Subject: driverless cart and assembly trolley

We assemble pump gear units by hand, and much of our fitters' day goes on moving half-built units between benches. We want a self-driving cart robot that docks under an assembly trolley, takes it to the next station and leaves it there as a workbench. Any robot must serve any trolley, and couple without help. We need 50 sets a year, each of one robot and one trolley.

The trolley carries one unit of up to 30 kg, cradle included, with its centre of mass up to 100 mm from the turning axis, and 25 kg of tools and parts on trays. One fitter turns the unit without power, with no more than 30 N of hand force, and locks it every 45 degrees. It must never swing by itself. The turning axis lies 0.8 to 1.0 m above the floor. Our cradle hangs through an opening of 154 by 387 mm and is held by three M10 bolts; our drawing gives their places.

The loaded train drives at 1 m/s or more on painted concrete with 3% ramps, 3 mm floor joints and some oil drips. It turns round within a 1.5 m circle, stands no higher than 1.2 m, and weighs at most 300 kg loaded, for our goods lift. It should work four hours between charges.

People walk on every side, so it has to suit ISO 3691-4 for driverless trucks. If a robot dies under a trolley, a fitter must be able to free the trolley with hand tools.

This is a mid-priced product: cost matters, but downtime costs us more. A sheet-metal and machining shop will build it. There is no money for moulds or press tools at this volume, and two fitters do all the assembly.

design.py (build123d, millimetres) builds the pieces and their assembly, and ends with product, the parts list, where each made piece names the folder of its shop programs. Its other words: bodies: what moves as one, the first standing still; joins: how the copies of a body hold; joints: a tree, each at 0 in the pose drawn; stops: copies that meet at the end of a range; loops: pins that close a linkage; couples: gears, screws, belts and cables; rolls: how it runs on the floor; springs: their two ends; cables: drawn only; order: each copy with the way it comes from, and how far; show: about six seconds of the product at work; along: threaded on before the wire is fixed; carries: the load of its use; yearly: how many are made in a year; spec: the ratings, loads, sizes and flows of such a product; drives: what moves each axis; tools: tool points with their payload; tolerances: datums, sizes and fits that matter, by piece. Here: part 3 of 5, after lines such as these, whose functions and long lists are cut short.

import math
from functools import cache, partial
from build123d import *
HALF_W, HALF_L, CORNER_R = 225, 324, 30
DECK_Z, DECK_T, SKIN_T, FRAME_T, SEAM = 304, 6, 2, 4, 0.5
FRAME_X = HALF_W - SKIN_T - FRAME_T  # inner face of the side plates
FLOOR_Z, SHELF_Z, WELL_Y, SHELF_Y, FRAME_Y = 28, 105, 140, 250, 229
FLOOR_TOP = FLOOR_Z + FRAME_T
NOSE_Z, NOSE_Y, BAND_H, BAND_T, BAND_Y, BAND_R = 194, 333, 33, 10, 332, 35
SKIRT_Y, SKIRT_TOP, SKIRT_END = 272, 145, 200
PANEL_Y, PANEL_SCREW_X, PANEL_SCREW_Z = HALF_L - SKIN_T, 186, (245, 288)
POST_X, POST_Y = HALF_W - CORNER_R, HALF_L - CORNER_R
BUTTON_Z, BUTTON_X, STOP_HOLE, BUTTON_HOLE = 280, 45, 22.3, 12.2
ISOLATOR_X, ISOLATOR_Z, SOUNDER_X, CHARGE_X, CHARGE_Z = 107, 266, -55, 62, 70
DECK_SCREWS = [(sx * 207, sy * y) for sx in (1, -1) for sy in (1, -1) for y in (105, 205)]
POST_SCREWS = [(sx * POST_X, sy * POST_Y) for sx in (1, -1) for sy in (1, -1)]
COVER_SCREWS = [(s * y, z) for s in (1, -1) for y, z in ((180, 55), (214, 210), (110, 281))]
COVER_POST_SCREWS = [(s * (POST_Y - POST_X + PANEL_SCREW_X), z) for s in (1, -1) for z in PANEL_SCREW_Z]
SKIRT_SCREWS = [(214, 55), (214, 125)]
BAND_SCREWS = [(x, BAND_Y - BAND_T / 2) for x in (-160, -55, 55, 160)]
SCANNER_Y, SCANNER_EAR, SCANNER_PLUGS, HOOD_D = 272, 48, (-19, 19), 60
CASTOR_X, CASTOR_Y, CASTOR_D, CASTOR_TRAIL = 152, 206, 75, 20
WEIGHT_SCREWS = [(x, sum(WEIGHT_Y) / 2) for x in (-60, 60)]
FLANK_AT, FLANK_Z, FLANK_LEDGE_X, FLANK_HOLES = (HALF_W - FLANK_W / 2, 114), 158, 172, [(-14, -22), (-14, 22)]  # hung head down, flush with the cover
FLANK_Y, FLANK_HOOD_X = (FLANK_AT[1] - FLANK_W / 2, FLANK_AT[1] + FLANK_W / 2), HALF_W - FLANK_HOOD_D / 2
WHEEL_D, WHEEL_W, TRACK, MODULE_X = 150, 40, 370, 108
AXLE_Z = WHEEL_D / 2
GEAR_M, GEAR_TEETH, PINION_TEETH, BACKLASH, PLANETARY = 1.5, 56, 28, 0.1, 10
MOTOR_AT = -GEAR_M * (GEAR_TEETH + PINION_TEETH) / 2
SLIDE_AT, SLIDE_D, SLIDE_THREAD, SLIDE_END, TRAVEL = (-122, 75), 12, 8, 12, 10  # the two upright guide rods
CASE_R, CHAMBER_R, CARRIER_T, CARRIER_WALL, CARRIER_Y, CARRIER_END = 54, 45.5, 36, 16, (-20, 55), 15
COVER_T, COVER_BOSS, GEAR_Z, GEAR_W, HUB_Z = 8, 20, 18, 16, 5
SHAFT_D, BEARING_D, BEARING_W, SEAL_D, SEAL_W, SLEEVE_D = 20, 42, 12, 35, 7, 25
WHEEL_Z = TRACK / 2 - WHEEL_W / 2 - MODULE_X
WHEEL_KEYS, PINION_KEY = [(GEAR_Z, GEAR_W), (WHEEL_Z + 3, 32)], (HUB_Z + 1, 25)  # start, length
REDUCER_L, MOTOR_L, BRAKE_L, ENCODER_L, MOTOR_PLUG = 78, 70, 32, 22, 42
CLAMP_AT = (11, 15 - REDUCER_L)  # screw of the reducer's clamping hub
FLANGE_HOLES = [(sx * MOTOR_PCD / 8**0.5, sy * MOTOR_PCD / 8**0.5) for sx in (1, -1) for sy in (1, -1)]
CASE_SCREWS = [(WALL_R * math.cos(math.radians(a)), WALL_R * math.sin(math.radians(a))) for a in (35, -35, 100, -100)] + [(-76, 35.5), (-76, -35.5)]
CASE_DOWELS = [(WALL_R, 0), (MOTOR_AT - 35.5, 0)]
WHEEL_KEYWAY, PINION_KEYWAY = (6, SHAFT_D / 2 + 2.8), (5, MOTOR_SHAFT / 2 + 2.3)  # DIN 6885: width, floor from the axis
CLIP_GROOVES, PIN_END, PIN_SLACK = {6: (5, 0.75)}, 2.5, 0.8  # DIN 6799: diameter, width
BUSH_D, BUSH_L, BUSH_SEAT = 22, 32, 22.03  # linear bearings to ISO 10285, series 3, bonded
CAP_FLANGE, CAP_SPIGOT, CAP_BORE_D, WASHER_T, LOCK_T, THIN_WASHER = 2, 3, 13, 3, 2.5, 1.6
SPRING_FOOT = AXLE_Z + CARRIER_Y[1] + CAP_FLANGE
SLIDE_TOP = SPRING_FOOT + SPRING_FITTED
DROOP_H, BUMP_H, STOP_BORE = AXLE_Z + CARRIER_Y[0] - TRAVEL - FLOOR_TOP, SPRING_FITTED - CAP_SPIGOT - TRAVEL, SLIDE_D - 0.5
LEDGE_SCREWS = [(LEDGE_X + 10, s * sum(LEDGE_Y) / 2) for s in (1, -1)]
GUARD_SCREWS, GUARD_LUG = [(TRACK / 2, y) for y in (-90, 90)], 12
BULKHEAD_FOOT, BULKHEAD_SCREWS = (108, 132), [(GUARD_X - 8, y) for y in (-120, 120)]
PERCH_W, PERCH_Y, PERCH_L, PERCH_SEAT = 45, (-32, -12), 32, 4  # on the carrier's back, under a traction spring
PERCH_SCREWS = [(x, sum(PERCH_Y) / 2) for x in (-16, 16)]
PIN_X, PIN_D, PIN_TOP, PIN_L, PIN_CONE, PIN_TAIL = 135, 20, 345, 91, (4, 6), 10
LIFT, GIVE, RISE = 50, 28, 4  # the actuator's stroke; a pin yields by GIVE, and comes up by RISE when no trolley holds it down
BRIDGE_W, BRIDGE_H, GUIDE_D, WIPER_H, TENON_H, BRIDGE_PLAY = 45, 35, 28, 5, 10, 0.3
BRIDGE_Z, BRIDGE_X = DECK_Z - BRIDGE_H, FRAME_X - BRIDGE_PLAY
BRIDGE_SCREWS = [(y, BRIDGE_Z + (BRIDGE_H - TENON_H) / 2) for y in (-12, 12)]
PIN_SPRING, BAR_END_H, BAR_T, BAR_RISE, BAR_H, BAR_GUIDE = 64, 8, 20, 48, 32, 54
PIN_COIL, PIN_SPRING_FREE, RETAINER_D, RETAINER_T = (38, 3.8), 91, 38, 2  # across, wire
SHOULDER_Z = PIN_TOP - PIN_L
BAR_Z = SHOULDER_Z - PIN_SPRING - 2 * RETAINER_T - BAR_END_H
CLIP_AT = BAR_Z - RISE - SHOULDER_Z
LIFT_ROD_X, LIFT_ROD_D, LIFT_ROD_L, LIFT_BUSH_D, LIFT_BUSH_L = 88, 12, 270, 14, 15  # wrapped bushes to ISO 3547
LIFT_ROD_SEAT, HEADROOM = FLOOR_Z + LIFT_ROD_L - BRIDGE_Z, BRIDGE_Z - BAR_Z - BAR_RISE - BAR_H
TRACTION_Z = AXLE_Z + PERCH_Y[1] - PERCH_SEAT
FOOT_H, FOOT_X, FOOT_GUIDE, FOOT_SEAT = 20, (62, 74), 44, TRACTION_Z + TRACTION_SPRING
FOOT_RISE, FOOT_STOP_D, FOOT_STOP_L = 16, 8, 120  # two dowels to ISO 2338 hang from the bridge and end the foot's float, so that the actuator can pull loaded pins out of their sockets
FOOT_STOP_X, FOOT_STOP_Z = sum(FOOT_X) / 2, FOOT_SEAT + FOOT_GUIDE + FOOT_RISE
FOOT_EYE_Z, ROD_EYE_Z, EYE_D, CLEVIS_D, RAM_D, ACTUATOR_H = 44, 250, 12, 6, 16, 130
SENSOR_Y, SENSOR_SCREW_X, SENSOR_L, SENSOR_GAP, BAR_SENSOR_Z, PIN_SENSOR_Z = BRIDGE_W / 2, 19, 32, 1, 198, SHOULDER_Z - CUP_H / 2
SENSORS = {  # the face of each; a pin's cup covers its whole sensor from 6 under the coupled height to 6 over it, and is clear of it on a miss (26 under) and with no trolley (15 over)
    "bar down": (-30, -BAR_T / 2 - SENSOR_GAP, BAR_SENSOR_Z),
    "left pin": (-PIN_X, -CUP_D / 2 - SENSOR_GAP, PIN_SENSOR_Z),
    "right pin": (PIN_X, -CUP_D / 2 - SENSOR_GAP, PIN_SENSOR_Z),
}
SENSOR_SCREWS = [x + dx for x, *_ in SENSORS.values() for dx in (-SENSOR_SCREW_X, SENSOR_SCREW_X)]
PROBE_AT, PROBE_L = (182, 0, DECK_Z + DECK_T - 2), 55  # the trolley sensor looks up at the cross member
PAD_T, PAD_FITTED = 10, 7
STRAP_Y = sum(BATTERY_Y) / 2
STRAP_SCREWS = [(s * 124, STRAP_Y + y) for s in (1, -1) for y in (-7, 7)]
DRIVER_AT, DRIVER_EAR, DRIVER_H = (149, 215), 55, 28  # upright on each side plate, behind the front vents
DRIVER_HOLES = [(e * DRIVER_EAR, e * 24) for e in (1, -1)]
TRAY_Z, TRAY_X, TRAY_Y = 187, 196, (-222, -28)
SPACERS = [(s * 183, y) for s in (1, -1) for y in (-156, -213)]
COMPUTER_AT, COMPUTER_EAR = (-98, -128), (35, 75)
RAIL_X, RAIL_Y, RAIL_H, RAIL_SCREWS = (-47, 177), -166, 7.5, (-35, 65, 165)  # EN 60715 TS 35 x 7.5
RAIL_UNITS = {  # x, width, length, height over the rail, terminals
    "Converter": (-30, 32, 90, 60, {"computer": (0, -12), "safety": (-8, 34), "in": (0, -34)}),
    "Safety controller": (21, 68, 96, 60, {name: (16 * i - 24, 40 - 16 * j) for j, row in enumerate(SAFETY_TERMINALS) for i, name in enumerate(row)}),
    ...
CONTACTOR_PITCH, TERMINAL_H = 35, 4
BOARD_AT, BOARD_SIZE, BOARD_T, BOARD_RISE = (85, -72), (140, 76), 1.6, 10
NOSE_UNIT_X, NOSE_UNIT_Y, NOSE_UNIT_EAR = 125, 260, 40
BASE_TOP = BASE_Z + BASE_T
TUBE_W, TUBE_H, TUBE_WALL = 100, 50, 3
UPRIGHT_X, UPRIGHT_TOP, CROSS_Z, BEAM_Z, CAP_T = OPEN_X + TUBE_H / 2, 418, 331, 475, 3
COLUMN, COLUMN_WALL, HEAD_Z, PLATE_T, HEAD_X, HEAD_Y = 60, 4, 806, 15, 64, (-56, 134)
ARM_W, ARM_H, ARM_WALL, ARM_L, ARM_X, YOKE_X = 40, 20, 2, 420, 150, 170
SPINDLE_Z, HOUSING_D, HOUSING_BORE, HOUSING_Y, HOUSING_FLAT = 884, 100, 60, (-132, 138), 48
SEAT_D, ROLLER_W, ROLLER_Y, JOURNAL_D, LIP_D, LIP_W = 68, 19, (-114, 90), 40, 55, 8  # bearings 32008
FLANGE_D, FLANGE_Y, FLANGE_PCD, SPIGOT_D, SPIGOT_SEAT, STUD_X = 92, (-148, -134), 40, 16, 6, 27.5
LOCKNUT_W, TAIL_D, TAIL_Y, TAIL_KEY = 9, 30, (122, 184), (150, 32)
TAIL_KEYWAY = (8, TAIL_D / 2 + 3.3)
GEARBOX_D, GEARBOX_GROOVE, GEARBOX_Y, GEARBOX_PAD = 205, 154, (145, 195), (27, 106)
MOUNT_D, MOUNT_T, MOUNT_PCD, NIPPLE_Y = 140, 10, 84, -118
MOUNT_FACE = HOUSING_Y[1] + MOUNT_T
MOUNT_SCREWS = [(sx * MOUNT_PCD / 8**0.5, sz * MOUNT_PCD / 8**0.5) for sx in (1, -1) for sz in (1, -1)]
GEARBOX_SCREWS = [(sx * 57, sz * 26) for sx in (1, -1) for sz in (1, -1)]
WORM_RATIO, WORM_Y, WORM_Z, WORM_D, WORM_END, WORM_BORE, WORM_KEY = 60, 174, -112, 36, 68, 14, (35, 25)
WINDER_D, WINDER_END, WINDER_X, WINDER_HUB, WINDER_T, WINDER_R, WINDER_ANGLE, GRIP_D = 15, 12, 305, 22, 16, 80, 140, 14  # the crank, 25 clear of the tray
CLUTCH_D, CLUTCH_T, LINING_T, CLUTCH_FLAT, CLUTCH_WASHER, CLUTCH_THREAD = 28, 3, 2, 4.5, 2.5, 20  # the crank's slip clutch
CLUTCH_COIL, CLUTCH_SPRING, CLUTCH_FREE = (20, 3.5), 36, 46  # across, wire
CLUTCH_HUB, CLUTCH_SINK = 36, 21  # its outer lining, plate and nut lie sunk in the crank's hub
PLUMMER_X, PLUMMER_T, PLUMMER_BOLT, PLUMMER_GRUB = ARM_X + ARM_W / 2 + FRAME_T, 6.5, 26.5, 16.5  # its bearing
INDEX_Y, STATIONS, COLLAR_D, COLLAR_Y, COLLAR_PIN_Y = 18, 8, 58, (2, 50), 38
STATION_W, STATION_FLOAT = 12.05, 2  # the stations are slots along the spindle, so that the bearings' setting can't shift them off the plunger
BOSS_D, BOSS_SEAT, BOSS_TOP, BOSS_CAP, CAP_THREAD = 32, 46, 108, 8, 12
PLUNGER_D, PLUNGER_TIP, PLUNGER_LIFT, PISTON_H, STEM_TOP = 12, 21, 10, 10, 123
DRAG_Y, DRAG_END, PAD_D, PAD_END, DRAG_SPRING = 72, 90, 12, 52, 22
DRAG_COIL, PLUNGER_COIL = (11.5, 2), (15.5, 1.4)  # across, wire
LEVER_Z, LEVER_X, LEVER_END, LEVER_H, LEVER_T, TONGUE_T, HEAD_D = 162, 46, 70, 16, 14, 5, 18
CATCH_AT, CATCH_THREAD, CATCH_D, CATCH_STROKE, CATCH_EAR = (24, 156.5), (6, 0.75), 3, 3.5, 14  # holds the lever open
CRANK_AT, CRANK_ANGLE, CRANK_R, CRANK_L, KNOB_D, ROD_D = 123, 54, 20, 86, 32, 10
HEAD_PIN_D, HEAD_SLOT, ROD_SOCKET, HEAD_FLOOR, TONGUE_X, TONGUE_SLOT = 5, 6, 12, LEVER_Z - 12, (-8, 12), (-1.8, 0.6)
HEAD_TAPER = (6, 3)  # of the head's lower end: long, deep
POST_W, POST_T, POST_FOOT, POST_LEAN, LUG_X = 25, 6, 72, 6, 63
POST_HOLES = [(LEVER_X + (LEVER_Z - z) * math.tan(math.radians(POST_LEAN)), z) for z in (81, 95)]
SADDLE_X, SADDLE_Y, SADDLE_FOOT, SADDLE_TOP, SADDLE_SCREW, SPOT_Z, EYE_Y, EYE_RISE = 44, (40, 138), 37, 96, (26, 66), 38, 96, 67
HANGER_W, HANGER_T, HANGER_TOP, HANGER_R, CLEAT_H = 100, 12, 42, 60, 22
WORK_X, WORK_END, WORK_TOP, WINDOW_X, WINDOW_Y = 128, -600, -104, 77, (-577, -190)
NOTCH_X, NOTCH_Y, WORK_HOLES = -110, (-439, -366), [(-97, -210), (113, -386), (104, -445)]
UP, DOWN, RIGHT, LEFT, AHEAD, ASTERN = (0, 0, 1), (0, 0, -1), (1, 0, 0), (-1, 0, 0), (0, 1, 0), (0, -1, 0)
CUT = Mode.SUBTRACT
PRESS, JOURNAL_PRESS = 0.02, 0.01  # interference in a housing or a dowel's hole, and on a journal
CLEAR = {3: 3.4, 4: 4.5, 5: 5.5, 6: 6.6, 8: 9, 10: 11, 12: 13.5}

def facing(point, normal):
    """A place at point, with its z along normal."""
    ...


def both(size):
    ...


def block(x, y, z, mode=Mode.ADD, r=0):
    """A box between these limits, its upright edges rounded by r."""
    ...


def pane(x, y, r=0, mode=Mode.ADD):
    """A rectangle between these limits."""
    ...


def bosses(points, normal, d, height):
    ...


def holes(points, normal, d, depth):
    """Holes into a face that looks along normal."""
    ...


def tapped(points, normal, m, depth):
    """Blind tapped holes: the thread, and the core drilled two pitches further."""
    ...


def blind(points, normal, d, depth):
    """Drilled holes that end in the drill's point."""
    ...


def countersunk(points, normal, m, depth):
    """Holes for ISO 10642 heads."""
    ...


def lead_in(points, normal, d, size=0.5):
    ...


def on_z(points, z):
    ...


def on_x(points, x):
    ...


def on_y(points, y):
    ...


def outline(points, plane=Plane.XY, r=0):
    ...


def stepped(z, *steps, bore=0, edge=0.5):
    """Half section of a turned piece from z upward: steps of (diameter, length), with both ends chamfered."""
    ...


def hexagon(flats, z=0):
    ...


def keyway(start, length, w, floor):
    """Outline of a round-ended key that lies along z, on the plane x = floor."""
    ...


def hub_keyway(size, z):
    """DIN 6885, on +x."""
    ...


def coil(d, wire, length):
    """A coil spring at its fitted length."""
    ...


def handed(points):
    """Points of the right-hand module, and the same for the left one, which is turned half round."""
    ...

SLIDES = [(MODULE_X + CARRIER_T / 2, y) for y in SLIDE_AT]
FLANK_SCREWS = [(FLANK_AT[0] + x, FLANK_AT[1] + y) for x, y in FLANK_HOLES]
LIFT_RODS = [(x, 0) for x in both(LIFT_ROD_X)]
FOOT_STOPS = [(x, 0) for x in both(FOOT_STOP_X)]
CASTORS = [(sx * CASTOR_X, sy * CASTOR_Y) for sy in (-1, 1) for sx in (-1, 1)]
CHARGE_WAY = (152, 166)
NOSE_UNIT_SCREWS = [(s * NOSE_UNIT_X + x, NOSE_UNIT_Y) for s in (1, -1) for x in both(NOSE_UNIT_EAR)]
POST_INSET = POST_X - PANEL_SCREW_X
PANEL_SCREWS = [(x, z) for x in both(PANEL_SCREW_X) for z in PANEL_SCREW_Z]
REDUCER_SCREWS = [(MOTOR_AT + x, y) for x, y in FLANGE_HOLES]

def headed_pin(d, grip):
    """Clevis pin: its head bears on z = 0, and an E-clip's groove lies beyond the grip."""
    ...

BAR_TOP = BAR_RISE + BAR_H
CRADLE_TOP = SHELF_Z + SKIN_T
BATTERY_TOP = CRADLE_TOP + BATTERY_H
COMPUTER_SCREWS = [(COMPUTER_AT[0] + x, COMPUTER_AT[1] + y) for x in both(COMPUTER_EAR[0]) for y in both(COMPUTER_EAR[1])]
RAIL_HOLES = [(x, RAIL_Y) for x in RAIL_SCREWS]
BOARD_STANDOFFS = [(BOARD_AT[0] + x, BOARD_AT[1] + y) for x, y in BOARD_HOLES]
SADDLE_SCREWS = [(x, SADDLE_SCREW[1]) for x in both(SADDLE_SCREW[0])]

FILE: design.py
def lever_cheek(d, ear=False):
    lean = math.tan(math.radians(POST_LEAN))
    corners = [(LEVER_X + (LEVER_Z - z) * lean + s * POST_W / 2, z) for s, z in ((1, POST_FOOT), (1, LEVER_Z + 10), (-1, LEVER_Z + 10), (-1, POST_FOOT))]
    with BuildPart() as part:
        extrude(outline(corners, Plane.XZ, 2), POST_T, ASTERN)
        if ear:  # for the catch
            with BuildSketch(Plane.XZ), Locations(((CATCH_AT[0] + LEVER_X) / 2, CATCH_AT[1])):
                SlotCenterToCenter(LEVER_X - CATCH_AT[0], CATCH_EAR)
            extrude(amount=POST_T)
            holes(on_y([CATCH_AT], 0), AHEAD, CATCH_THREAD[0], POST_T)
        holes(on_y(POST_HOLES, 0), AHEAD, d, POST_T)
        holes([(LEVER_X, 0, LEVER_Z)], AHEAD, CLEVIS_D, POST_T)
    return part.part


def make_near_cheek():
    return lever_cheek(5)


def make_far_cheek():
    return lever_cheek(CLEAR[5], ear=True)


def make_catch_body():
    """A small index plunger."""
    with BuildPart() as part:
        revolve(stepped(-POST_T, (CATCH_THREAD[0], POST_T), edge=0), Axis.Z)
        extrude(hexagon(8), 3)
        holes([(0, 0, 3)], UP, CATCH_D + 0.05, POST_T + 3)
        holes([(0, 0, 1.5)], UP, CATCH_D + 1.2, CATCH_STROKE + 2)
    return part.part


def make_catch_pin():
    """Pushed back: its tip rests on the lever's side.."""
    tip = POST_T + (PLATE_T - LEVER_T) / 2
    with BuildPart() as part:
        revolve(stepped(-tip, (CATCH_D, tip), (CATCH_D + 1, 1.5), (CATCH_D, 1.5 + CATCH_STROKE), (10, 6), edge=0.3), Axis.Z)
    return part.part


def make_lever_pin():
    return headed_pin(CLEVIS_D, PLATE_T + 2 * POST_T)


def make_lever():
    """About the plunger's pin, which runs in the slot of its tongue."""
    with BuildPart() as part:
        block((TONGUE_X[0], LEVER_END), both(LEVER_T / 2), both(LEVER_H / 2))
        for s in (1, -1):
            block(TONGUE_X, (s * TONGUE_T / 2, s * LEVER_T), both(LEVER_H), CUT)
        with BuildSketch(Plane.XZ):
            with Locations((sum(TONGUE_SLOT) / 2, 0)):
                SlotCenterToCenter(TONGUE_SLOT[1] - TONGUE_SLOT[0], HEAD_PIN_D + 0.06)
        extrude(amount=LEVER_T, both=True, mode=CUT)
        holes([(LEVER_X, LEVER_T / 2, 0)], AHEAD, CLEVIS_D, LEVER_T)
        blind([(LEVER_END, 0, 0)], RIGHT, ROD_D + 0.1, ROD_SOCKET)
    return part.part


CRANK_WAY = Vector(math.cos(math.radians(CRANK_ANGLE)), 0, -math.sin(math.radians(CRANK_ANGLE)))
CRANK_TIP = Vector(CRANK_AT, 0, 0) + CRANK_WAY * CRANK_L


def make_lever_rod():
    start = (LEVER_END - ROD_SOCKET, 0, 0)
    with BuildPart() as part:
        with BuildLine() as path:
            FilletPolyline(start, (CRANK_AT, 0, 0), CRANK_TIP, radius=CRANK_R)
        with BuildSketch(Plane(start, z_dir=RIGHT)):
            Circle(ROD_D / 2)
        sweep(path=path.wire())
    return part.part


def make_knob():
    """DIN 319, about its middle, with the thread toward -z."""
    with BuildPart() as part:
        Sphere(KNOB_D / 2)
        block(both(KNOB_D), both(KNOB_D), (-KNOB_D, -13), CUT)
        holes([(0, 0, -13)], DOWN, ROD_D, 15)
    return part.part


PISTON_TOP = BOSS_SEAT + PISTON_H
PLUNGER_SPRING = BOSS_TOP - CAP_THREAD - PISTON_TOP


def make_plunger():
    """Its piston rests on the housing, and the step inside the spring meets the cap."""
    stop = PLUNGER_SPRING - PLUNGER_LIFT
    with BuildPart() as part:
        revolve(stepped(PLUNGER_TIP, (PLUNGER_D - 0.04, BOSS_SEAT - PLUNGER_TIP), (16.5, PISTON_H), (11.5, stop), (8, STEM_TOP + 12 - PISTON_TOP - stop), edge=1), Axis.Z)
    return part.part


def make_plunger_spring():
    return coil(*PLUNGER_COIL, PLUNGER_SPRING)


def make_drag_spring():
    return coil(*DRAG_COIL, DRAG_SPRING)


def make_plunger_head():
    r, top = HEAD_D / 2, LEVER_Z + LEVER_H / 2
    with BuildPart() as part:
        revolve(outline([(0, STEM_TOP), (r - HEAD_TAPER[1], STEM_TOP), (r, STEM_TOP + HEAD_TAPER[0]), (r, top - 1), (r - 1, top), (0, top)], Plane.XZ), Axis.Z)
        block(both(HEAD_D), both(HEAD_SLOT / 2), (HEAD_FLOOR, LEVER_Z + LEVER_H), CUT)
        holes([(0, -HEAD_D / 2, LEVER_Z)], ASTERN, HEAD_PIN_D - PRESS, HEAD_D)
        tapped([(0, 0, STEM_TOP)], DOWN, 8, 15)
    return part.part


FLANGE_SCREWS = [(sx * FLANGE_PCD / 8**0.5, sy * FLANGE_PCD / 8**0.5) for sx in (1, -1) for sy in (1, -1)]
SPIGOT_END = FLANGE_Y[0] - SPIGOT_SEAT + 1
THREAD_Y = ROLLER_Y[1] + ROLLER_W - 2


def make_spindle():
    nose, seat = FLANGE_Y[1], ROLLER_Y[0] + ROLLER_W
    with BuildPart() as part:
        revolve(stepped(SPIGOT_END, (SPIGOT_D - 0.04, nose - SPIGOT_END), (LIP_D, ROLLER_Y[0] - nose), (JOURNAL_D + PRESS, ROLLER_W), (JOURNAL_D, TAIL_Y[0] - seat), (TAIL_D - 0.04, TAIL_Y[1] - TAIL_Y[0]), edge=1), Axis.Z)
        tapped(on_z(FLANGE_SCREWS, nose), DOWN, 6, 12)
        holes([(JOURNAL_D / 2 + 1, 0, COLLAR_PIN_Y)], RIGHT, 8 - PRESS, JOURNAL_D + 2)
        extrude(keyway(*TAIL_KEY, 8, TAIL_D / 2 - 4), 7, mode=CUT)  # DIN 6885, 8 x 7
    return part.part


def make_index_collar():
    with BuildPart() as part:
        revolve(stepped(COLLAR_Y[0], (COLLAR_D, COLLAR_Y[1] - COLLAR_Y[0]), bore=JOURNAL_D + 0.04), Axis.Z)
        station = keyway(INDEX_Y - (STATION_W + STATION_FLOAT) / 2, STATION_W + STATION_FLOAT, STATION_W, COLLAR_D / 2 - STATION_W)
        for k in range(STATIONS):
            extrude(station.rotate(Axis.Z, 360 * k / STATIONS), STATION_W, mode=CUT)
        holes([(COLLAR_D / 2, 0, COLLAR_PIN_Y)], RIGHT, 8, COLLAR_D)
    return part.part


def make_flange():
    with BuildPart() as part:
        revolve(stepped(FLANGE_Y[0], (FLANGE_D, FLANGE_Y[1] - FLANGE_Y[0]), bore=SPIGOT_D, edge=1), Axis.Z)
        holes(on_z(FLANGE_SCREWS, FLANGE_Y[0]), DOWN, CLEAR[6], 20)
        holes(on_z(FLANGE_SCREWS, FLANGE_Y[0]), DOWN, 11, 7)
        holes([(x, 0, FLANGE_Y[0]) for x in both(STUD_X)], DOWN, 12, 20)
    return part.part


def roller_ring(inner):
    """Cone with its rollers, or cup, of a 32008; the cone's large face is at z = 0."""
    cone = [(JOURNAL_D / 2, 0), (27, 0), (27, 4.5), (31.45, 4.5), (28.45, ROLLER_W - 1), (JOURNAL_D / 2, ROLLER_W - 1)]
    cup = [(31.5, 4.5), (SEAT_D / 2, 4.5), (SEAT_D / 2, ROLLER_W), (28.3, ROLLER_W), (28.5, ROLLER_W - 1)]
    with BuildPart() as part:
        revolve(outline(cone if inner else cup, Plane.XZ), Axis.Z)
    return part.part

def make_locknut():
    """Self-locking, M40 x 1.5."""
    with BuildPart() as part:
        revolve(stepped(0, (50, 2), (58, LOCKNUT_W - 2), bore=JOURNAL_D), Axis.Z)
        with PolarLocations(29, 4):
            Box(5, 6, 2 * LOCKNUT_W, mode=CUT)
    return part.part


def make_gearbox_flange():
    """Closes the housing and carries the worm gearbox."""
    with BuildPart() as part:
        bosses([(0, HOUSING_Y[1], 0)], AHEAD, MOUNT_D, MOUNT_T)
        holes([(0, MOUNT_FACE, 0)], AHEAD, TAIL_D + 6, MOUNT_T)
        countersunk(on_y(MOUNT_SCREWS, MOUNT_FACE), AHEAD, 6, MOUNT_T)
        holes(on_y(GEARBOX_SCREWS, MOUNT_FACE), AHEAD, CLEAR[6], MOUNT_T)
    return part.part


WORM_WHEEL_D, WORM_HUB = 2 * (-WORM_Z - WORM_D / 2 - 1), 45


def make_worm_case():
    """The grey drum; the worm lies in the barrel below it, under the top tray."""
    (y0, y1), groove, screw_r = GEARBOX_Y, MOUNT_FACE + 5, (GEARBOX_GROOVE + MOUNT_D) / 4
    with BuildPart() as part:
        bosses([(0, y0, 0)], AHEAD, GEARBOX_D, y1 - y0)
        chamfer(part.edges().filter_by(GeomType.CIRCLE), 3)
        block(both(GEARBOX_PAD[0]), (y0 + 3, y1 - 3), (0, GEARBOX_PAD[1]), r=3)
        bosses([(-WORM_END, WORM_Y, WORM_Z)], RIGHT, WORM_D + 20, 2 * WORM_END)
        holes([(0, y0, 0)], ASTERN, GEARBOX_GROOVE, groove - y0)
        lead_in([(0, y0, 0)], ASTERN, GEARBOX_GROOVE, 2)
        bosses([(0, groove, 0)], ASTERN, MOUNT_D, groove - MOUNT_FACE)
        bosses([(screw_r * math.cos(k * math.pi / 4), groove, screw_r * math.sin(k * math.pi / 4)) for k in range(8)], ASTERN, 6, 4)  # heads of its cover's screws
        holes([(0, WORM_Y - 10, 0)], ASTERN, WORM_WHEEL_D + 6, 20)
        holes([(0, MOUNT_FACE, 0)], ASTERN, WORM_HUB + 0.1, y1 - 3.9 - MOUNT_FACE)
        holes([(WORM_END, WORM_Y, WORM_Z)], RIGHT, 25.1, 2 * WORM_END - 6)
        holes([(30.05, WORM_Y, WORM_Z)], RIGHT, WORM_D + 4, 60.1)
        holes(on_y(GEARBOX_SCREWS, MOUNT_FACE), ASTERN, 6, 13)
    return part.part


def make_worm_wheel():
    """With its hollow output shaft."""
    y0, y1 = MOUNT_FACE + 1, GEARBOX_Y[1] - 4
    with BuildPart() as part:
        revolve(stepped(y0, (WORM_HUB, WORM_Y - 9.9 - y0), (60, 1.9), (WORM_WHEEL_D, 16), (60, 1.9), (WORM_HUB, y1 - WORM_Y - 9.9), bore=TAIL_D), Axis.Z)
        hub_keyway(TAIL_KEYWAY, (y0, y1))
    return part.part


def make_worm():
    """With its hollow input shaft."""
    floor = WORM_KEY[0] - 9
    with BuildPart() as part:
        revolve(stepped(7 - WORM_END, (25, WORM_END - 37), (WORM_D, 60), (25, WORM_END - 30)), Axis.Z)
        holes([(0, 0, WORM_END)], UP, WORM_BORE, WORM_END - floor)
        hub_keyway(PINION_KEYWAY, (floor, WORM_END))
    return part.part


CLUTCH_LININGS = (WINDER_X - WINDER_HUB - LINING_T, WINDER_X + WINDER_T - CLUTCH_SINK)  # one on each face of the crank's web
CLUTCH_PLATES = (CLUTCH_LININGS[0] - CLUTCH_T, CLUTCH_LININGS[1] + LINING_T)
CLUTCH_SEAT, CLUTCH_NUT = CLUTCH_PLATES[0] - CLUTCH_SPRING, CLUTCH_PLATES[1] + CLUTCH_T
WINDER_SEAT, WINDER_TIP, WINDER_FLAT = CLUTCH_SEAT - CLUTCH_WASHER, WINDER_X + WINDER_T, CLUTCH_PLATES[0] - 4


def make_crank_shaft():
    """Runs under the top tray from the worm to the crank."""
    start = WORM_KEY[0] - 7
    with BuildPart() as part:
        revolve(stepped(start, (WORM_BORE - 0.04, WORM_END - start), (WINDER_D, WINDER_SEAT - WORM_END), (WINDER_END, WINDER_TIP - WINDER_SEAT)), Axis.Z)
        extrude(keyway(*WORM_KEY, 5, WORM_BORE / 2 - 3), 5, mode=CUT)  # DIN 6885, 5 x 5
        block((CLUTCH_FLAT, WINDER_END), both(WINDER_END), (WINDER_FLAT, WINDER_TIP), CUT)
    return part.part


def make_clutch_plate():
    """Slides on the crank shaft's flat."""
    with BuildPart() as part:
        with BuildSketch():
            Circle(CLUTCH_D / 2)
            with BuildSketch(mode=CUT):
                Circle(WINDER_END / 2 + 0.1)
                pane((CLUTCH_FLAT + 0.1, WINDER_END), both(WINDER_END), mode=CUT)
        extrude(amount=CLUTCH_T)
    return part.part


def make_clutch_spring():
    return coil(*CLUTCH_COIL, CLUTCH_SPRING)


PLUMMER_BOLTS = [(WORM_Y + y, WORM_Z) for y in both(PLUMMER_BOLT)]


def make_crank_bracket():
    """Hangs from the right arm of the top tray."""
    with BuildPart() as part:
        with BuildSketch(Plane.YZ.offset(PLUMMER_X - FRAME_T)):
            pane((WORM_Y - 40, WORM_Y + 40), (WORM_Z - 22, HEAD_Z - SPINDLE_Z - 2 * ARM_WALL), 4)
        extrude(amount=FRAME_T)
        holes([(PLUMMER_X, WORM_Y, WORM_Z)], RIGHT, WINDER_D + 7, FRAME_T)
        holes(on_x(PLUMMER_BOLTS, PLUMMER_X), RIGHT, 7.5, FRAME_T)
    return part.part


def make_crank_bearing():
    with BuildPart() as part:
        with BuildSketch():
            Circle(21)
            SlotCenterToCenter(2 * PLUMMER_BOLT, 14)
        extrude(amount=PLUMMER_T)
        bosses([(0, 0, 0)], UP, 38, 13)
        holes([(0, 0, 13)], UP, 26, 13)
        holes([(0, 0, 11.05)], UP, 30.1, 9.1)
        holes([(x, 0, PLUMMER_T) for x in both(PLUMMER_BOLT)], UP, 7, PLUMMER_T)
    return part.part


def make_bearing_insert():
    with BuildPart() as part:
        revolve(stepped(2, (30, 9), (WINDER_D + 8, 9), bore=WINDER_D + 0.03), Axis.Z)
        holes([(WINDER_D, 0, PLUMMER_GRUB)], RIGHT, 4, WINDER_D)
    return part.part


GRIP_Z = WINDER_T - GRIP_D / 2


def make_crank():
    """Its arm lies along x, with a bed for the folded grip.."""
    bed = GRIP_D / 2 + 0.05
    with BuildPart() as part:
        with BuildSketch(), Locations((WINDER_R / 2, 0)):
            SlotCenterToCenter(WINDER_R, 24)
        extrude(amount=WINDER_T)
        chamfer(part.edges().group_by(Axis.Z)[-1], 2)
        bosses([(0, 0, WINDER_T)], DOWN, CLUTCH_HUB, WINDER_T + WINDER_HUB)
        holes([(0, 0, WINDER_T)], UP, CLUTCH_D + 1, CLUTCH_SINK)
        holes([(0, 0, WINDER_T)], UP, WINDER_END + 0.1, WINDER_T + WINDER_HUB)
        block((CLUTCH_HUB / 2 + 1, WINDER_R + bed), both(bed), (GRIP_Z - bed, WINDER_T), CUT)
        holes([(WINDER_R, 12, GRIP_Z)], AHEAD, 5.1, 24)
    return part.part


def make_crank_grip():
    """Folded, about its pivot.."""
    with BuildPart() as part:
        bosses([(0, 0, 0)], LEFT, GRIP_D, WINDER_R - CLUTCH_HUB / 2 - 2)
        fillet(part.edges().sort_by(Axis.X)[0], 4)
        bosses([(0, -GRIP_D / 2, 0)], AHEAD, GRIP_D - 0.2, GRIP_D)
        bosses([(0, -11, 0)], AHEAD, 5, 22)
    return part.part


def make_saddle():
    with BuildPart() as part:
        with BuildSketch(Plane.XZ.offset(-SADDLE_Y[0])):
            pane(both(SADDLE_X), (SADDLE_FOOT, SADDLE_TOP))
            Circle(HOUSING_D / 2, mode=CUT)
        extrude(amount=SADDLE_Y[1] - SADDLE_Y[0], dir=AHEAD)
        holes(on_z(SADDLE_SCREWS, SADDLE_TOP), UP, CLEAR[8], SADDLE_TOP)
        holes(on_z(SADDLE_SCREWS, SADDLE_TOP), UP, 14, 9)
        tapped([(0, EYE_Y, SADDLE_TOP)], UP, 10, 24)
    return part.part


def make_eye_bolt():
    with BuildPart() as part:
        with Locations(facing((0, 0, EYE_RISE), AHEAD)):
            Torus(20.5, 4)
        revolve(stepped(-20, (10, 44), (13, EYE_RISE - 44 + 1)), Axis.Z)
    return part.part


HANGER_Y = FLANGE_Y[0] - HANGER_T
HANGER_FOOT = WORK_TOP - PLATE_T - CLEAT_H


def make_hanger():
    with BuildPart() as part:
        with BuildSketch(Plane.XZ.offset(-FLANGE_Y[0])):
            with Locations((0, HANGER_TOP - HANGER_R)):
                Circle(HANGER_R)
            pane(both(HANGER_W), (HANGER_FOOT, HANGER_TOP - HANGER_R))
            pane(both(HANGER_W / 2), (HANGER_FOOT, HANGER_TOP + 1), mode=Mode.INTERSECT)
        extrude(amount=HANGER_T)
        holes([(x, FLANGE_Y[0], 0) for x in both(STUD_X)], AHEAD, CLEAR[12], HANGER_T)
        holes([(0, FLANGE_Y[0], 0)], AHEAD, SPIGOT_D, SPIGOT_SEAT)
    return part.part


def make_cleat():
    with BuildPart() as part:
        block(both(HANGER_W / 2), (-PLATE_T, 0), (0, CLEAT_H))
    return part.part


def make_work_plate():
    with BuildPart() as part:
        with BuildSketch(Plane.XY.offset(WORK_TOP - PLATE_T)):
            pane(both(WORK_X), (WORK_END, FLANGE_Y[0]), 3)
            pane(both(WINDOW_X), WINDOW_Y, 5, CUT)
            pane((-WORK_X - 10, NOTCH_X), NOTCH_Y, 3, CUT)
            pane(both(HANGER_W / 2 + 0.5), (HANGER_Y, 0), mode=CUT)
            with Locations(*WORK_HOLES):
                Circle(CLEAR[10] / 2, mode=CUT)
        extrude(amount=PLATE_T)
    return part.part


# ---------------------------------------------------------------- Hand tools on the trays; each lies or stands on z = 0
def make_mallet_head():
    with BuildPart() as part:
        block(both(53), both(20), (0, 40))
        chamfer(part.edges(), 2.5)
    return part.part


def handle(z, length, w, t):
    with BuildPart() as part:
        with BuildSketch(Plane.XY.offset(z)):
            SlotOverall(w, t)
        extrude(amount=length)
        fillet(part.edges().group_by(Axis.Z)[-1], 3)
    return part.part


def make_hammer_head():
    with BuildPart() as part:
        extrude(outline([(-48, 0), (22, 0), (54, 9), (54, 13), (22, 24), (10, 24), (10, 52), (-12, 52), (-12, 24), (-48, 24)], Plane.XZ, 1.5), 12, both=True)
    return part.part


@cache
def hand_socket(d, h):
    with BuildPart() as part:
        revolve(stepped(0, (d, h), edge=1.5), Axis.Z)
        extrude(hexagon(0.62 * d, h), -h / 2, mode=CUT)
    return part.part


def make_socket_set():
    with BuildPart() as part:
        block(both(16), (0, 270), (0, 6), r=3)
        for k in range(10):
            at = (0, 16 + 26.5 * k, 6)
            bosses([at], UP, 25 - k, 30)
            holes([(0, at[1], 36)], UP, 17 - k, 14)
    return part.part


@cache
def spanner(length, head):
    with BuildPart() as part:
        with BuildSketch():
            pane(both(0.24 * head), (0, length))
            with Locations((0, 0), (0, length)):
                Circle(head / 2)
            pane(both(0.24 * head), (-head, 2), mode=CUT)
            with Locations((0, length)):
                RegularPolygon(0.3 * head, 6, mode=CUT)
        extrude(amount=7)
    return part.part


@cache
def grip(d, length):
    """A tool's handle, lying along y."""
    with BuildPart() as part:
        with BuildSketch(Plane(origin=(0, 0, d / 2), x_dir=RIGHT, z_dir=ASTERN)):
            RegularPolygon(d / 2, 8, major_radius=False, rotation=22.5)
        extrude(amount=length, dir=AHEAD)
        chamfer(part.edges().group_by(Axis.Y)[0] + part.edges().group_by(Axis.Y)[-1], d / 8)
    return part.part


@cache
def blade(d, start, length, z):
    with BuildPart() as part:
        bosses([(0, start, z)], AHEAD, d, length)
    return part.part


def make_ratchet():
    with BuildPart() as part:
        block(both(9), (0, 150), (0, 14), r=6)
        bosses([(0, 160, 0)], UP, 34, 18)
        bosses([(0, 160, 18)], UP, 13, 12)
    return part.part


def make_pliers():
    half = [(3, 150), (11, 112), (14, 92), (34, 56), (44, 0), (32, 0), (22, 52)]
    with BuildPart() as part:
        extrude(outline([*half, (0, 84), *[(-x, y) for x, y in reversed(half)]], r=2), 12, UP)
    return part.part


def make_drift():
    with BuildPart() as part:
        revolve(stepped(0, (74, 20), (62, 68), edge=2), Axis.Z)
    return part.part


def make_bottle():
    with BuildPart() as part:
        block(both(36), both(19), (0, 150), r=12)
        fillet(part.edges().group_by(Axis.Z)[-1], 9)
        bosses([(0, 0, 150)], UP, 24, 8)
    return part.part


def make_nozzle():
    with BuildPart() as part:
        revolve(outline([(0, 158), (12, 158), (12, 180), (5, 186), (2, 222), (0, 222)], Plane.XZ), Axis.Z)
    return part.part


def make_can():
    with BuildPart() as part:
        revolve(outline([(0, 0), (28, 0), (28, 88), (14, 108), (14, 120), (0, 120)], Plane.XZ), Axis.Z)
    return part.part


# ---------------------------------------------------------------- Assembly: each copy's place, body and joins, in the order of work
PLACES, BODIES, JOINS, GROUPS, JOINTS, STOPS, COUPLES, SPRINGS, WHEELS, DRIVES = {}, {"chassis": []}, [], [], [], [], [], [], [], []
HERE = Location()
# Screws, set screws and studs that have no lock nut or lock washer go in with thread locker; those in acrylic go in dry.


def joined(kind, first, *others):
    JOINS.extend([other, first, kind] for other in others)


class Bench:
    """A sub-assembly: its frame in the product, the body that it belongs to, and its steps."""

    def __init__(self, name, body, frame=HERE):
        self.name, self.body, self.frame, self.steps = name, body, frame, []

    def point(self, at):
        return [round(v, 3) for v in (self.frame * Pos(*at)).position]

    def way(self, along):
        return [round(v, 5) for v in (self.frame * Pos(*along)).position - self.frame.position]

    def copy(self, piece, place, body=None):
        PLACES.setdefault(piece, []).append(self.frame * place)
        name = f"{piece}-{len(PLACES[piece])}"
        BODIES.setdefault(body or self.body, []).append(name)
        return name

    def step(self, names, way, travel):
        """travel: how far along way, or the moves from the place outward."""
        route = {"path": [self.way(move) for move in travel]} if isinstance(travel, list) else {"from": self.way(way), "travel": travel}
        self.steps.append({"put": names} | (route if self.steps else {}))

    def put(self, piece, *places, way=UP, travel=80, body=None):
        names = [self.copy(piece, place, body) for place in places or [HERE]]
        self.step(names, way, travel)
        return names if len(names) > 1 else names[0]

    def unit(self, *parts, way=UP, travel=80):
        """The parts of one bought unit, each (piece, place) or (piece, place, body)."""
        names = [self.copy(*part) for part in parts]
        self.step(names, way, travel)
        return names

    def fasten(self, piece, points, normal, travel=30, body=None):
        return self.put(piece, *[facing(p, normal) for p in points], way=normal, travel=travel, body=body)

    def take(self, other, way=UP, travel=150):
        GROUPS.append({"group": other.name, "steps": other.steps})
        self.step([f"@{other.name}"], way, travel)

    def joint(self, name, kind, on, at, axis, moves=None, **words):
        JOINTS.append({"name": name, "type": kind, "on": on, "moves": moves or name, "at": self.point(at), "axis": self.way(axis), **words})

    def spring(self, copy, fixed, foot, moving, head):
        SPRINGS.append({"copy": copy, "from": [fixed, self.point(foot)], "to": [moving, self.point(head)]})


def stop(joint, at, *between):
    STOPS.append({"joint": joint, "at": at, "between": list(between)})


def pin_with_clip(bench, piece, clip, place, grip, thickness):
    """A headed pin goes in along -z of place, and its E-clip from the side."""
    along = lambda way: (place * Pos(*way)).position - place.position
    pin = bench.put(piece, place, way=along(UP), travel=grip + 10)
    joined("snap", pin, bench.put(clip, place * Pos(0, 0, -grip - PIN_SLACK - 0.025 - thickness) * Rot(0, 0, 180), way=along(RIGHT), travel=12))
    return pin


HALF_TURN = Rot(0, 0, 180)
ENDS = (HALF_TURN, HERE)  # rear, front
robot = Bench("robot", "chassis")

# The frame is MIG-welded in a jig, and coated as one.
pan = robot.put("Pan")
side_plates = [robot.put("Side plate", turn, way=way) for turn, way in ((HERE, RIGHT), (HALF_TURN, LEFT))]
nose_plates = [robot.put("Nose plate", turn, way=way, travel=120) for turn, way in zip(ENDS, (ASTERN, AHEAD))]
joined("weld", pan, *side_plates, *nose_plates)
for plate in side_plates:
    joined("weld", plate, *nose_plates)
light_rails = []
for plate, turn in zip(nose_plates, ENDS):
    light_rails.append(robot.put("Light rail", turn))
    joined("weld", plate, light_rails[-1])
joined("snap", pan, robot.put("Grommet", Pos(*CHARGE_WAY, SHELF_Z), travel=15))

for k, (x, y) in enumerate(CASTORS, 1):
    fork, wheel, axle = f"castor {k} swivel", f"castor {k} wheel", (x, y - CASTOR_TRAIL, CASTOR_D / 2)
    *_, tyre = robot.unit(("Castor stem", Pos(x, y)), ("Castor fork", Pos(x, y), fork), ("Castor wheel", facing(axle, RIGHT), wheel), way=DOWN, travel=130)
    robot.joint(fork, "hinge", "chassis", (x, y, SHELF_Z - 18), UP)
    robot.joint(wheel, "hinge", fork, axle, RIGHT)
    WHEELS.append([wheel, tyre])
robot.fasten("Lock nut M12", on_z(CASTORS, SHELF_Z), UP)

robot.put("Counterweight", way=DOWN)
robot.fasten("Cap screw M8x20", on_z(WEIGHT_SCREWS, SHELF_Z), UP)

SIDES = (("right", HERE, 1), ("left", HALF_TURN, -1))
guide_rods = robot.fasten("Guide rod", on_z(handed(SLIDES), FLOOR_TOP), UP, 320)
robot.fasten("Nut M8", on_z(handed(SLIDES), FLOOR_Z), DOWN)
droop_stops = robot.fasten("Droop stop", on_z(handed(SLIDES), FLOOR_TOP), UP, 320)
for rod, droop in zip(guide_rods, droop_stops):
    joined("press", rod, droop)


def drive_module(side, turn):
    """Builds one on the bench, lowers it over its rods, and fits the wheel, its housing and the side scanner through the arch."""
    frame = turn * Plane((MODULE_X, 0, AXLE_Z), x_dir=AHEAD, z_dir=RIGHT).location
    arm, wheel, pinion, rotor = (f"{side} {name}" for name in ("carrier", "wheel", "pinion", "rotor"))
    mesh = Rot(0, 0, 180 / PINION_TEETH)

    motor = Bench(f"{side} gearmotor", arm, frame * Pos(MOTOR_AT, 0, 0))
    _, planets, sun = motor.unit(("Reducer case", HERE), ("Reducer output", mesh, pinion), ("Reducer input", HERE, rotor))
    radial = Vector(RIGHT).rotate(Axis.Z, 180 / PINION_TEETH)
    motor.put("Key 5x5x25", mesh * Pos(0, 0, PINION_KEY[0]), way=radial, travel=15, body=pinion)
    small = motor.put("Pinion", mesh * Pos(0, 0, HUB_Z), body=pinion)
    grub = mesh * facing((17, 0, (HUB_Z + GEAR_Z - 1) / 2), RIGHT)
    motor.put("Set screw M5x8", grub, way=radial, travel=15, body=pinion)
    back = Pos(0, 0, -REDUCER_L)
    stator, shaft, *_ = motor.unit(("Motor stator", back), ("Motor rotor", back, rotor), ("Motor brake", back * Pos(0, 0, -MOTOR_L)), ("Motor encoder", back * Pos(0, 0, -MOTOR_L - BRAKE_L)), way=DOWN)
    motor.fasten("Cap screw M4x12", [(4, *CLAMP_AT)], RIGHT, 45, body=rotor)
    joined("clamp", sun, shaft)
    motor.fasten("Cap screw M4x16", on_z(FLANGE_HOLES, -REDUCER_L - 7), DOWN, 130)

    def bearing(z, way):
        """Pressed on by its inner ring."""
        return axle.unit(("Wheel bearing inner ring", Pos(0, 0, z), wheel), ("Wheel bearing outer ring", Pos(0, 0, z), arm), way=way)[0]

    axle = Bench(f"{side} axle", wheel, frame)
    spindle = axle.put("Wheel shaft")
    joined("press", spindle, bearing(CARRIER_WALL - BEARING_W, DOWN))
    axle.put("Key 6x6x16", Pos(0, 0, WHEEL_KEYS[0][0]), way=RIGHT)
    large = axle.put("Wheel gear", Pos(0, 0, GEAR_Z), travel=100)
    axle.put("Gear spacer", Pos(0, 0, GEAR_Z + GEAR_W))
    joined("press", spindle, bearing(CARRIER_T, UP))

    lid = Bench(f"{side} gear cover", arm, frame)
    joined("press", lid.put("Gear cover", Pos(0, 0, CARRIER_T)), lid.put("Wheel seal", Pos(0, 0, CARRIER_T + COVER_BOSS - SEAL_W)))

    module = Bench(f"{side} drive module", arm, frame)
    carrier = module.put("Wheel carrier")
    for y in (CARRIER_Y[0], CARRIER_Y[1] - CAP_SPIGOT - BUSH_L):  # they cure with a rod through each pair
        joined("glue", carrier, *module.fasten("Linear bearing", [(x, y, CARRIER_T / 2) for x in SLIDE_AT], AHEAD, 90))
    joined("press", carrier, *module.fasten("Dowel 4x14", on_z(CASE_DOWELS, CARRIER_T - 7), UP))
    module.put("Spring perch", way=DOWN)
    module.fasten("Cap screw M5x40", on_z(PERCH_SCREWS, -PERCH_L), DOWN, 50)
    module.take(motor, DOWN, 60)
    module.fasten("Cap screw M5x20", on_z(REDUCER_SCREWS, CARRIER_WALL - 6), UP, 50)
    module.take(axle, UP, 60)
    module.take(lid, UP, 80)  # the gears are greased, and the joint sealed with liquid gasket
    module.fasten("Cap screw M4x16", on_z(CASE_SCREWS, CARRIER_T + COVER_T), UP)
    module.put("Seal sleeve", Pos(0, 0, CARRIER_T + BEARING_W), body=wheel)
    module.put("Key 6x6x32", Pos(0, 0, WHEEL_KEYS[1][0]), way=RIGHT, body=wheel)
    robot.take(module, UP, 320)

    flank = Bench(f"{side} flank", "chassis", turn)
    flank.steps = robot.steps
    flank.put("Bulkhead", travel=320)
    flank.fasten("Button screw M4x6", on_z(BULKHEAD_SCREWS, FLOOR_TOP + SKIN_T), UP)
    hub = Bench(wheel, wheel, frame)
    hub.steps = robot.steps
    _, tread = hub.unit(("Wheel hub", Pos(0, 0, WHEEL_Z)), ("Wheel tread", Pos(0, 0, WHEEL_Z)))
    hub.put("End washer", Pos(0, 0, WHEEL_Z + WHEEL_W))
    hub.put("Lock washer", Pos(0, 0, WHEEL_Z + WHEEL_W + WASHER_T))
    hub.fasten("Hexagon bolt M8x20", [(0, 0, WHEEL_Z + WHEEL_W + WASHER_T + LOCK_T)], UP)
    guard = Bench(f"{side} wheel housing", "chassis", turn)
    joined("press", guard.put("Wheel housing"), *guard.fasten("Insert M4x8", on_z(GUARD_SCREWS, FLOOR_TOP), DOWN))
    flank.take(guard, RIGHT, 80)
    flank.fasten("Button screw M4x12", on_z(GUARD_SCREWS, FLOOR_Z), DOWN)
    flank.unit(("Side scanner body", Pos(*FLANK_AT, FLANK_Z)), ("Side scanner hood", Pos(FLANK_HOOD_X, FLANK_AT[1], FLANK_Z)), way=RIGHT, travel=90)
    flank.fasten("Button screw M4x10", on_z(FLANK_SCREWS, FLANK_Z + FRAME_T), UP)

    module.joint(arm, "slide", "chassis", (sum(SLIDE_AT) / 2, sum(CARRIER_Y) / 2, CARRIER_T / 2), AHEAD, range=[-TRAVEL, TRAVEL])
    module.joint(wheel, "hinge", arm, (0, 0, CARRIER_T), UP)
    module.joint(pinion, "hinge", arm, (MOTOR_AT, 0, -20), UP)
    module.joint(rotor, "hinge", arm, (MOTOR_AT, 0, -REDUCER_L - 36), UP)
    COUPLES.append({"follows": pinion, "drive": wheel, "ratio": -GEAR_TEETH / PINION_TEETH, "between": [small, large]})
    COUPLES.append({"follows": rotor, "drive": pinion, "ratio": PLANETARY, "between": [sun, planets], "unit": True})
    DRIVES.append({"joint": wheel, "by": [stator, shaft], "rated": 11.5, "peak": 23, "speed": 900, "brake": True})  # 0.64 N m x 20 x 0.9, at 3000 rpm
    WHEELS.append([wheel, tread])
    return carrier


# The carriers slide upright, so driving and braking don't change a wheel's load. Alone, two springs of 81 N, the module's own 65 N and half of the lift's 30 N make it 242 N, and 239 N stay on the castors.
# Coupled, the pins take 478 N of the trolley's weight and press the actuator's foot down to the pan, so that a traction spring puts 150 N on each carrier: the wheels carry 754 N, the castors 447 N.
# At a friction of 0.44 the wheels then grip to 332 N (283 N at the foot of a 3% ramp, where they droop by 3.1), and on an oily 0.3 to 226 N. With 168 kg towed the train weighs 242 kg:
# 0.4 m/s2 on the level ask 144 N, 0.2 m/s2 up 3% 167 N, the safety stop of 0.8 m/s2 down 3% 217 N, and a 3 mm edge under the trolley's near castors 284 N of the motors' 307 N.
# The brakes hold with 213 N, 237 N with the gears' friction, and so don't lock the coupled wheels. Such a stop pitches the lone robot with 36 N m against 41 N m, the coupled one with 64 N m against 79 N m.
for k, (side, turn, s) in enumerate(SIDES):
    carrier, rods = drive_module(side, turn), [(s * x, s * y) for x, y in SLIDES]
    caps = robot.fasten("Spring cap", on_z(rods, SPRING_FOOT - CAP_FLANGE), UP, 200, body=f"{side} carrier")
    bumps = robot.fasten("Bump stop", on_z(rods, SLIDE_TOP - BUMP_H), UP, 200)
    for at, rod, bump, spring in zip(rods, guide_rods[2 * k:], bumps, robot.fasten("Wheel spring", on_z(rods, SPRING_FOOT), UP, 200)):
        joined("press", rod, bump)
        robot.spring(spring, "chassis", (*at, SLIDE_TOP), f"{side} carrier", (*at, SPRING_FOOT))
    robot.put("Rod plate", turn, travel=200)
    robot.fasten("Nut M8", on_z(rods, SLIDE_TOP + FRAME_T), UP)
    robot.fasten("Button screw M5x10", [(s * x, y, SLIDE_TOP + FRAME_T) for x, y in LEDGE_SCREWS], UP)
    stop(f"{side} carrier", -TRAVEL, carrier, droop_stops[2 * k])
    stop(f"{side} carrier", TRAVEL, caps[0], bumps[0])

# Electrics.
for s in (1, -1):
    inward = (-s, 0, 0)
    robot.fasten("Servo driver", [(s * FRAME_X, *DRIVER_AT)], inward, [(-s * 30, 0, 0), (0, 0, 150)])
    robot.fasten("Button screw M4x6", [(s * (FRAME_X - 3), DRIVER_AT[0] + s * u, DRIVER_AT[1] - v) for u, v in DRIVER_HOLES], inward)
robot.fasten("Tray spacer", on_z(SPACERS, SHELF_Z), UP, 220)
rack = Bench("electronics tray", "chassis")
tray = rack.put("Electronics tray")
joined("press", tray, *rack.fasten("Clinch nut M4", on_z(COMPUTER_SCREWS + RAIL_HOLES, TRAY_Z - SKIN_T), DOWN))
joined("press", tray, *rack.put("Standoff M3x10", *[Pos(x, y, TRAY_Z - SKIN_T) for x, y in BOARD_STANDOFFS], way=DOWN))
rack.put("Computer", Pos(*COMPUTER_AT, TRAY_Z))
rail = rack.put("DIN rail", Pos(0, RAIL_Y, TRAY_Z))
rack.fasten("Button screw M4x8", on_z(COMPUTER_SCREWS, TRAY_Z + 2) + on_z(RAIL_HOLES, TRAY_Z + 1), UP, 70)
for name, (x, *_) in RAIL_UNITS.items():
    for shift in (0, CONTACTOR_PITCH) if name == "Contactor" else (0,):
        joined("snap", rail, rack.put(name, Pos(x + shift, RAIL_Y, TRAY_Z + RAIL_H)))
BOARD_Z = TRAY_Z - SKIN_T + BOARD_RISE
rack.put("Interface board", Pos(*BOARD_AT, BOARD_Z))
rack.fasten("Button screw M3x6", on_z(BOARD_STANDOFFS, BOARD_Z + BOARD_T), UP)
robot.take(rack, UP, 180)
robot.fasten("Button screw M4x10", on_z(SPACERS, TRAY_Z), UP)

# The coupling is built on the bench and lowered in whole; its rods pass through the traction springs into the pan.
bridge = Bench("bridge", "chassis")
span = bridge.put("Bridge", Pos(0, 0, BRIDGE_Z))
joined("press", span, *bridge.put("Pin guide", *[Pos(x, 0, BRIDGE_Z) for x in both(PIN_X)]), *bridge.put("Wiper", *[Pos(x, 0, DECK_Z - WIPER_H) for x in both(PIN_X)]))
foot_stops = bridge.put("Dowel 8x120", *[Pos(*at, FOOT_STOP_Z) for at in FOOT_STOPS], way=DOWN, travel=40)
joined("press", span, *foot_stops)
joined("press", span, *bridge.put("Lift rod", *[Pos(*at, FLOOR_Z) for at in LIFT_RODS], way=DOWN, travel=40))
for name, (x, *_) in SENSORS.items():
    bridge.put("Pin sensor plate" if "pin" in name else "Sensor plate", Pos(x, 0) * HALF_TURN, way=ASTERN)
bridge.fasten("Button screw M4x12", [(x, -SENSOR_Y - FRAME_T, BRIDGE_Z + BRIDGE_H / 2) for x in SENSOR_SCREWS], ASTERN)
bridge.fasten("Lift sensor", SENSORS.values(), ASTERN, 40)
bridge.fasten("Thin nut M8x1", [(x, -SENSOR_Y - FRAME_T, z) for x, _, z in SENSORS.values()], ASTERN)
bridge.fasten("Trolley sensor", [PROBE_AT], DOWN, 70)
bridge.fasten("Thin nut M12x1", [(*PROBE_AT[:2], BRIDGE_Z)], DOWN)


def bushed(bench, piece, place, low, high):
    """A piece that runs on the lift rods, with a bush pressed into each end of both its bores."""
    name = bench.put(piece, place)
    joined("press", name, *bench.fasten("Lift bush", on_z(LIFT_RODS, low + LIFT_BUSH_L), DOWN, 45), *bench.fasten("Lift bush", on_z(LIFT_RODS, high - LIFT_BUSH_L), UP))
    return name


coupling, cradle = Bench("coupling", "lift"), Bench("actuator foot", "lift foot")
crossbar = bushed(coupling, "Crossbar", Pos(0, 0, BAR_Z), BAR_Z + BAR_TOP - BAR_GUIDE, BAR_Z + BAR_TOP)
for (side, _, s) in SIDES:
    x, body = s * PIN_X, f"{side} pin"
    foot, head = (x, 0, BAR_Z + BAR_END_H + RETAINER_T), (x, 0, SHOULDER_Z - RETAINER_T)
    lower = coupling.fasten("Spring retainer", [foot], UP, 90)
    spring = coupling.fasten("Pin spring", [foot], UP, 90)
    cup = coupling.put("Spring cup", facing(head, DOWN), body=body)
    pin = coupling.put("Coupling pin", Pos(x, 0, SHOULDER_Z), travel=100, body=body)
    clip = coupling.put("E-clip 8", Pos(x, 0, SHOULDER_Z + CLIP_AT - 1) * Rot(0, 0, 90), way=ASTERN, travel=25, body=body)
    joined("snap", pin, clip)
    coupling.joint(body, "slide", "lift", (x, 0, BAR_Z + BAR_END_H / 2), UP, range=[-GIVE, RISE], after={"lift": -RISE})
    coupling.spring(spring, "lift", foot, body, head)  # 239 N coupled, 469 N on a miss: its cone then draws the trolley in with over 170 N
    stop(body, RISE, clip, crossbar)
    stop(body, -GIVE, cup, lower)
actuator = coupling.unit(("Actuator case", Pos(0, 0, FOOT_EYE_Z), "lift foot"), ("Actuator rod", Pos(0, 0, ROD_EYE_Z)), way=DOWN)
pin_with_clip(coupling, "Clevis pin", "E-clip 5", facing((0, -BAR_T / 2, ROD_EYE_Z), ASTERN), BAR_T, 0.7)
lift_foot = bushed(cradle, "Actuator foot", HERE, FOOT_SEAT, FOOT_SEAT + FOOT_GUIDE)
coupling.take(cradle, DOWN, 130)
coupling.body = "lift foot"
pin_with_clip(coupling, "Clevis pin", "E-clip 5", facing((0, -BAR_T / 2, FOOT_EYE_Z), ASTERN), BAR_T, 0.7)
coupling.take(bridge, UP, 330)
coupling.joint("lift foot", "slide", "chassis", (0, 0, FOOT_SEAT + FOOT_GUIDE / 2), UP, range=[0, FOOT_RISE], after={"lift": -FOOT_RISE - RISE})

coupling.joint("lift", "slide", "lift foot", (0, 0, BAR_Z + BAR_TOP - BAR_GUIDE / 2), UP, range=[-LIFT, 0], after={"lift foot": HEADROOM})
stop("lift foot", 0, lift_foot, pan)
stop("lift foot", FOOT_RISE, lift_foot, foot_stops[0])
DRIVES.append({"joint": "lift", "by": actuator, "rated": 1000, "peak": 1200, "speed": 12, "brake": True})  # no brake of its own: the screw locks itself
for side, _, s in SIDES:
    foot = (s * LIFT_ROD_X, 0, TRACTION_Z)
    robot.spring(robot.fasten("Traction spring", [foot], UP, 280, body=f"{side} carrier"), f"{side} carrier", foot, "lift foot", (*foot[:2], FOOT_SEAT))
robot.take(coupling, UP, 320)
for s in (1, -1):
    robot.fasten("Button screw M8x20", on_x(BRIDGE_SCREWS, s * (FRAME_X + FRAME_T)), (s, 0, 0))

robot.put("Battery cradle", travel=220)
robot.put("Battery", travel=220)
strap = Bench("battery strap", "chassis")
joined("glue", strap.put("Battery strap"), strap.put("Battery pad", Pos(0, STRAP_Y, BATTERY_TOP + PAD_FITTED - PAD_T), way=DOWN, travel=200))
robot.take(strap, UP, 220)
robot.fasten("Button screw M4x10", on_z(STRAP_SCREWS, CRADLE_TOP + SKIN_T), UP)
robot.put("Main fuse", Pos(NOSE_UNIT_X, NOSE_UNIT_Y, NOSE_Z))
robot.put("Radio", Pos(-NOSE_UNIT_X, NOSE_UNIT_Y, NOSE_Z))
robot.fasten("Button screw M4x8", on_z(NOSE_UNIT_SCREWS, NOSE_Z + 3), UP)

# Both ends: scanner, lights, corner posts, panel and skirt.
for end, turn, light_rail in zip(("Rear", "Front"), ENDS, light_rails):
    nose = Bench(end, "chassis", turn)
    nose.steps = robot.steps
    nose.unit(("Scanner body", Pos(0, SCANNER_Y, NOSE_Z)), ("Scanner hood", Pos(0, SCANNER_Y, NOSE_Z)))
    nose.fasten("Button screw M4x10", [(x, SCANNER_Y, NOSE_Z + 5) for x in both(SCANNER_EAR)], UP)
    joined("glue", light_rail, nose.put("Light strip", way=AHEAD, travel=100))
    nose.put("Light band")
    for x, quarter in ((POST_X, 0), (-POST_X, 90)):
        post = Bench(f"{end} post {quarter}", "chassis", turn * Pos(x, POST_Y) * Rot(0, 0, quarter))
        seat, core = CORNER_R - SKIN_T, post.put("Corner post")
        # The knurled inserts are melted in, not pressed cold
        joined("press", core, post.fasten("Insert M4x8", [(0, 0, DECK_Z)], UP), post.fasten("Insert M4x8", [(0, 0, NOSE_Z)], DOWN))
        joined("press", core, *post.fasten("Insert M4x8", [(-POST_INSET, seat, z) for z in PANEL_SCREW_Z], AHEAD))
        joined("press", core, *post.fasten("Insert M4x8", [(seat, -POST_INSET, z) for z in PANEL_SCREW_Z], RIGHT))
        nose.take(post, UP, 120)
    nose.fasten("Button screw M4x12", on_z(BAND_SCREWS + [p for p in POST_SCREWS if p[1] > 0], NOSE_Z - FRAME_T), DOWN)

    panel, face = Bench(f"{end} panel", "chassis", turn), PANEL_Y + SKIN_T
    panel.put(f"{end} panel")
    button = facing((0, face, BUTTON_Z), AHEAD)
    panel.unit(("Stop collar", button), ("Stop cap", button), way=AHEAD)
    panel.put("Stop contacts", button, way=ASTERN)
    if end == "Rear":
        panel.fasten("Push button", [(x, face, BUTTON_Z) for x in both(BUTTON_X)], AHEAD)
        panel.fasten("Thin nut M12x1", [(x, PANEL_Y, BUTTON_Z) for x in both(BUTTON_X)], ASTERN)
    else:
        for name, x in zip(("Release switch", "Isolator"), both(ISOLATOR_X)):
            switch = facing((x, face, ISOLATOR_Z), AHEAD)
            panel.unit((name, switch), (f"{name} knob", switch), way=ASTERN)
            panel.put(f"{name} nut", switch, way=AHEAD)
        panel.fasten("Sounder", [(SOUNDER_X, face, BUTTON_Z)], AHEAD, 50)
        panel.fasten("Sounder nut", [(SOUNDER_X, PANEL_Y, BUTTON_Z)], ASTERN, 50)
    nose.take(panel, AHEAD, 60)
    nose.fasten("Bright button screw M4x10", on_y(PANEL_SCREWS, face), AHEAD)

    skirt = Bench(f"{end} skirt", "chassis", turn)
    joined("weld", skirt.put(f"{end} skirt"), skirt.put("Sill"))
    if end == "Front":
        dock = facing((0, SKIRT_Y, CHARGE_Z), AHEAD)
        joined("glue", *skirt.unit(("Charge block", dock), *[("Charge contact", dock * Pos(x, 0, 0)) for x in both(CHARGE_X / 2)], way=AHEAD))  # potted by their maker
        skirt.fasten("Button screw M5x10", [(x, SKIRT_Y - SKIN_T, CHARGE_Z) for x in both(CHARGE_X)], ASTERN)
    nose.take(skirt, AHEAD, 150)
    for s in (1, -1):
        nose.fasten("Button screw M4x8", on_x(SKIRT_SCREWS, s * HALF_W), (s, 0, 0))

for _, turn, s in SIDES:
    robot.put("Side cover", turn, way=(s, 0, 0))
    robot.fasten("Button screw M4x8", on_x(COVER_SCREWS, s * HALF_W), (s, 0, 0))
    robot.fasten("Button screw M4x10", on_x(COVER_POST_SCREWS, s * HALF_W), (s, 0, 0))
robot.put("Deck")
robot.fasten("Countersunk screw M4x12", on_z(DECK_SCREWS + POST_SCREWS, DECK_Z + DECK_T), UP)

# The trolley's lower frame, MIG-welded.
trolley = Bench("trolley", "trolley")
base = trolley.put("Base plate")
uprights = trolley.put("Upright", *[Pos(x, 0) for x in both(UPRIGHT_X)])
cross_member = trolley.put("Cross member", way=ASTERN, travel=120)
gussets = trolley.put("Gusset", *[Pos(x, -TUBE_W / 2, BASE_TOP) for x in both(UPRIGHT_X)], way=ASTERN)
BRACES_AT = [facing((x, TUBE_W / 2, BASE_TOP + ARM_H / 2), AHEAD) for x in both(UPRIGHT_X)]
braces = trolley.put("Brace", *BRACES_AT)
joined("weld", base, *uprights, *gussets, *braces)
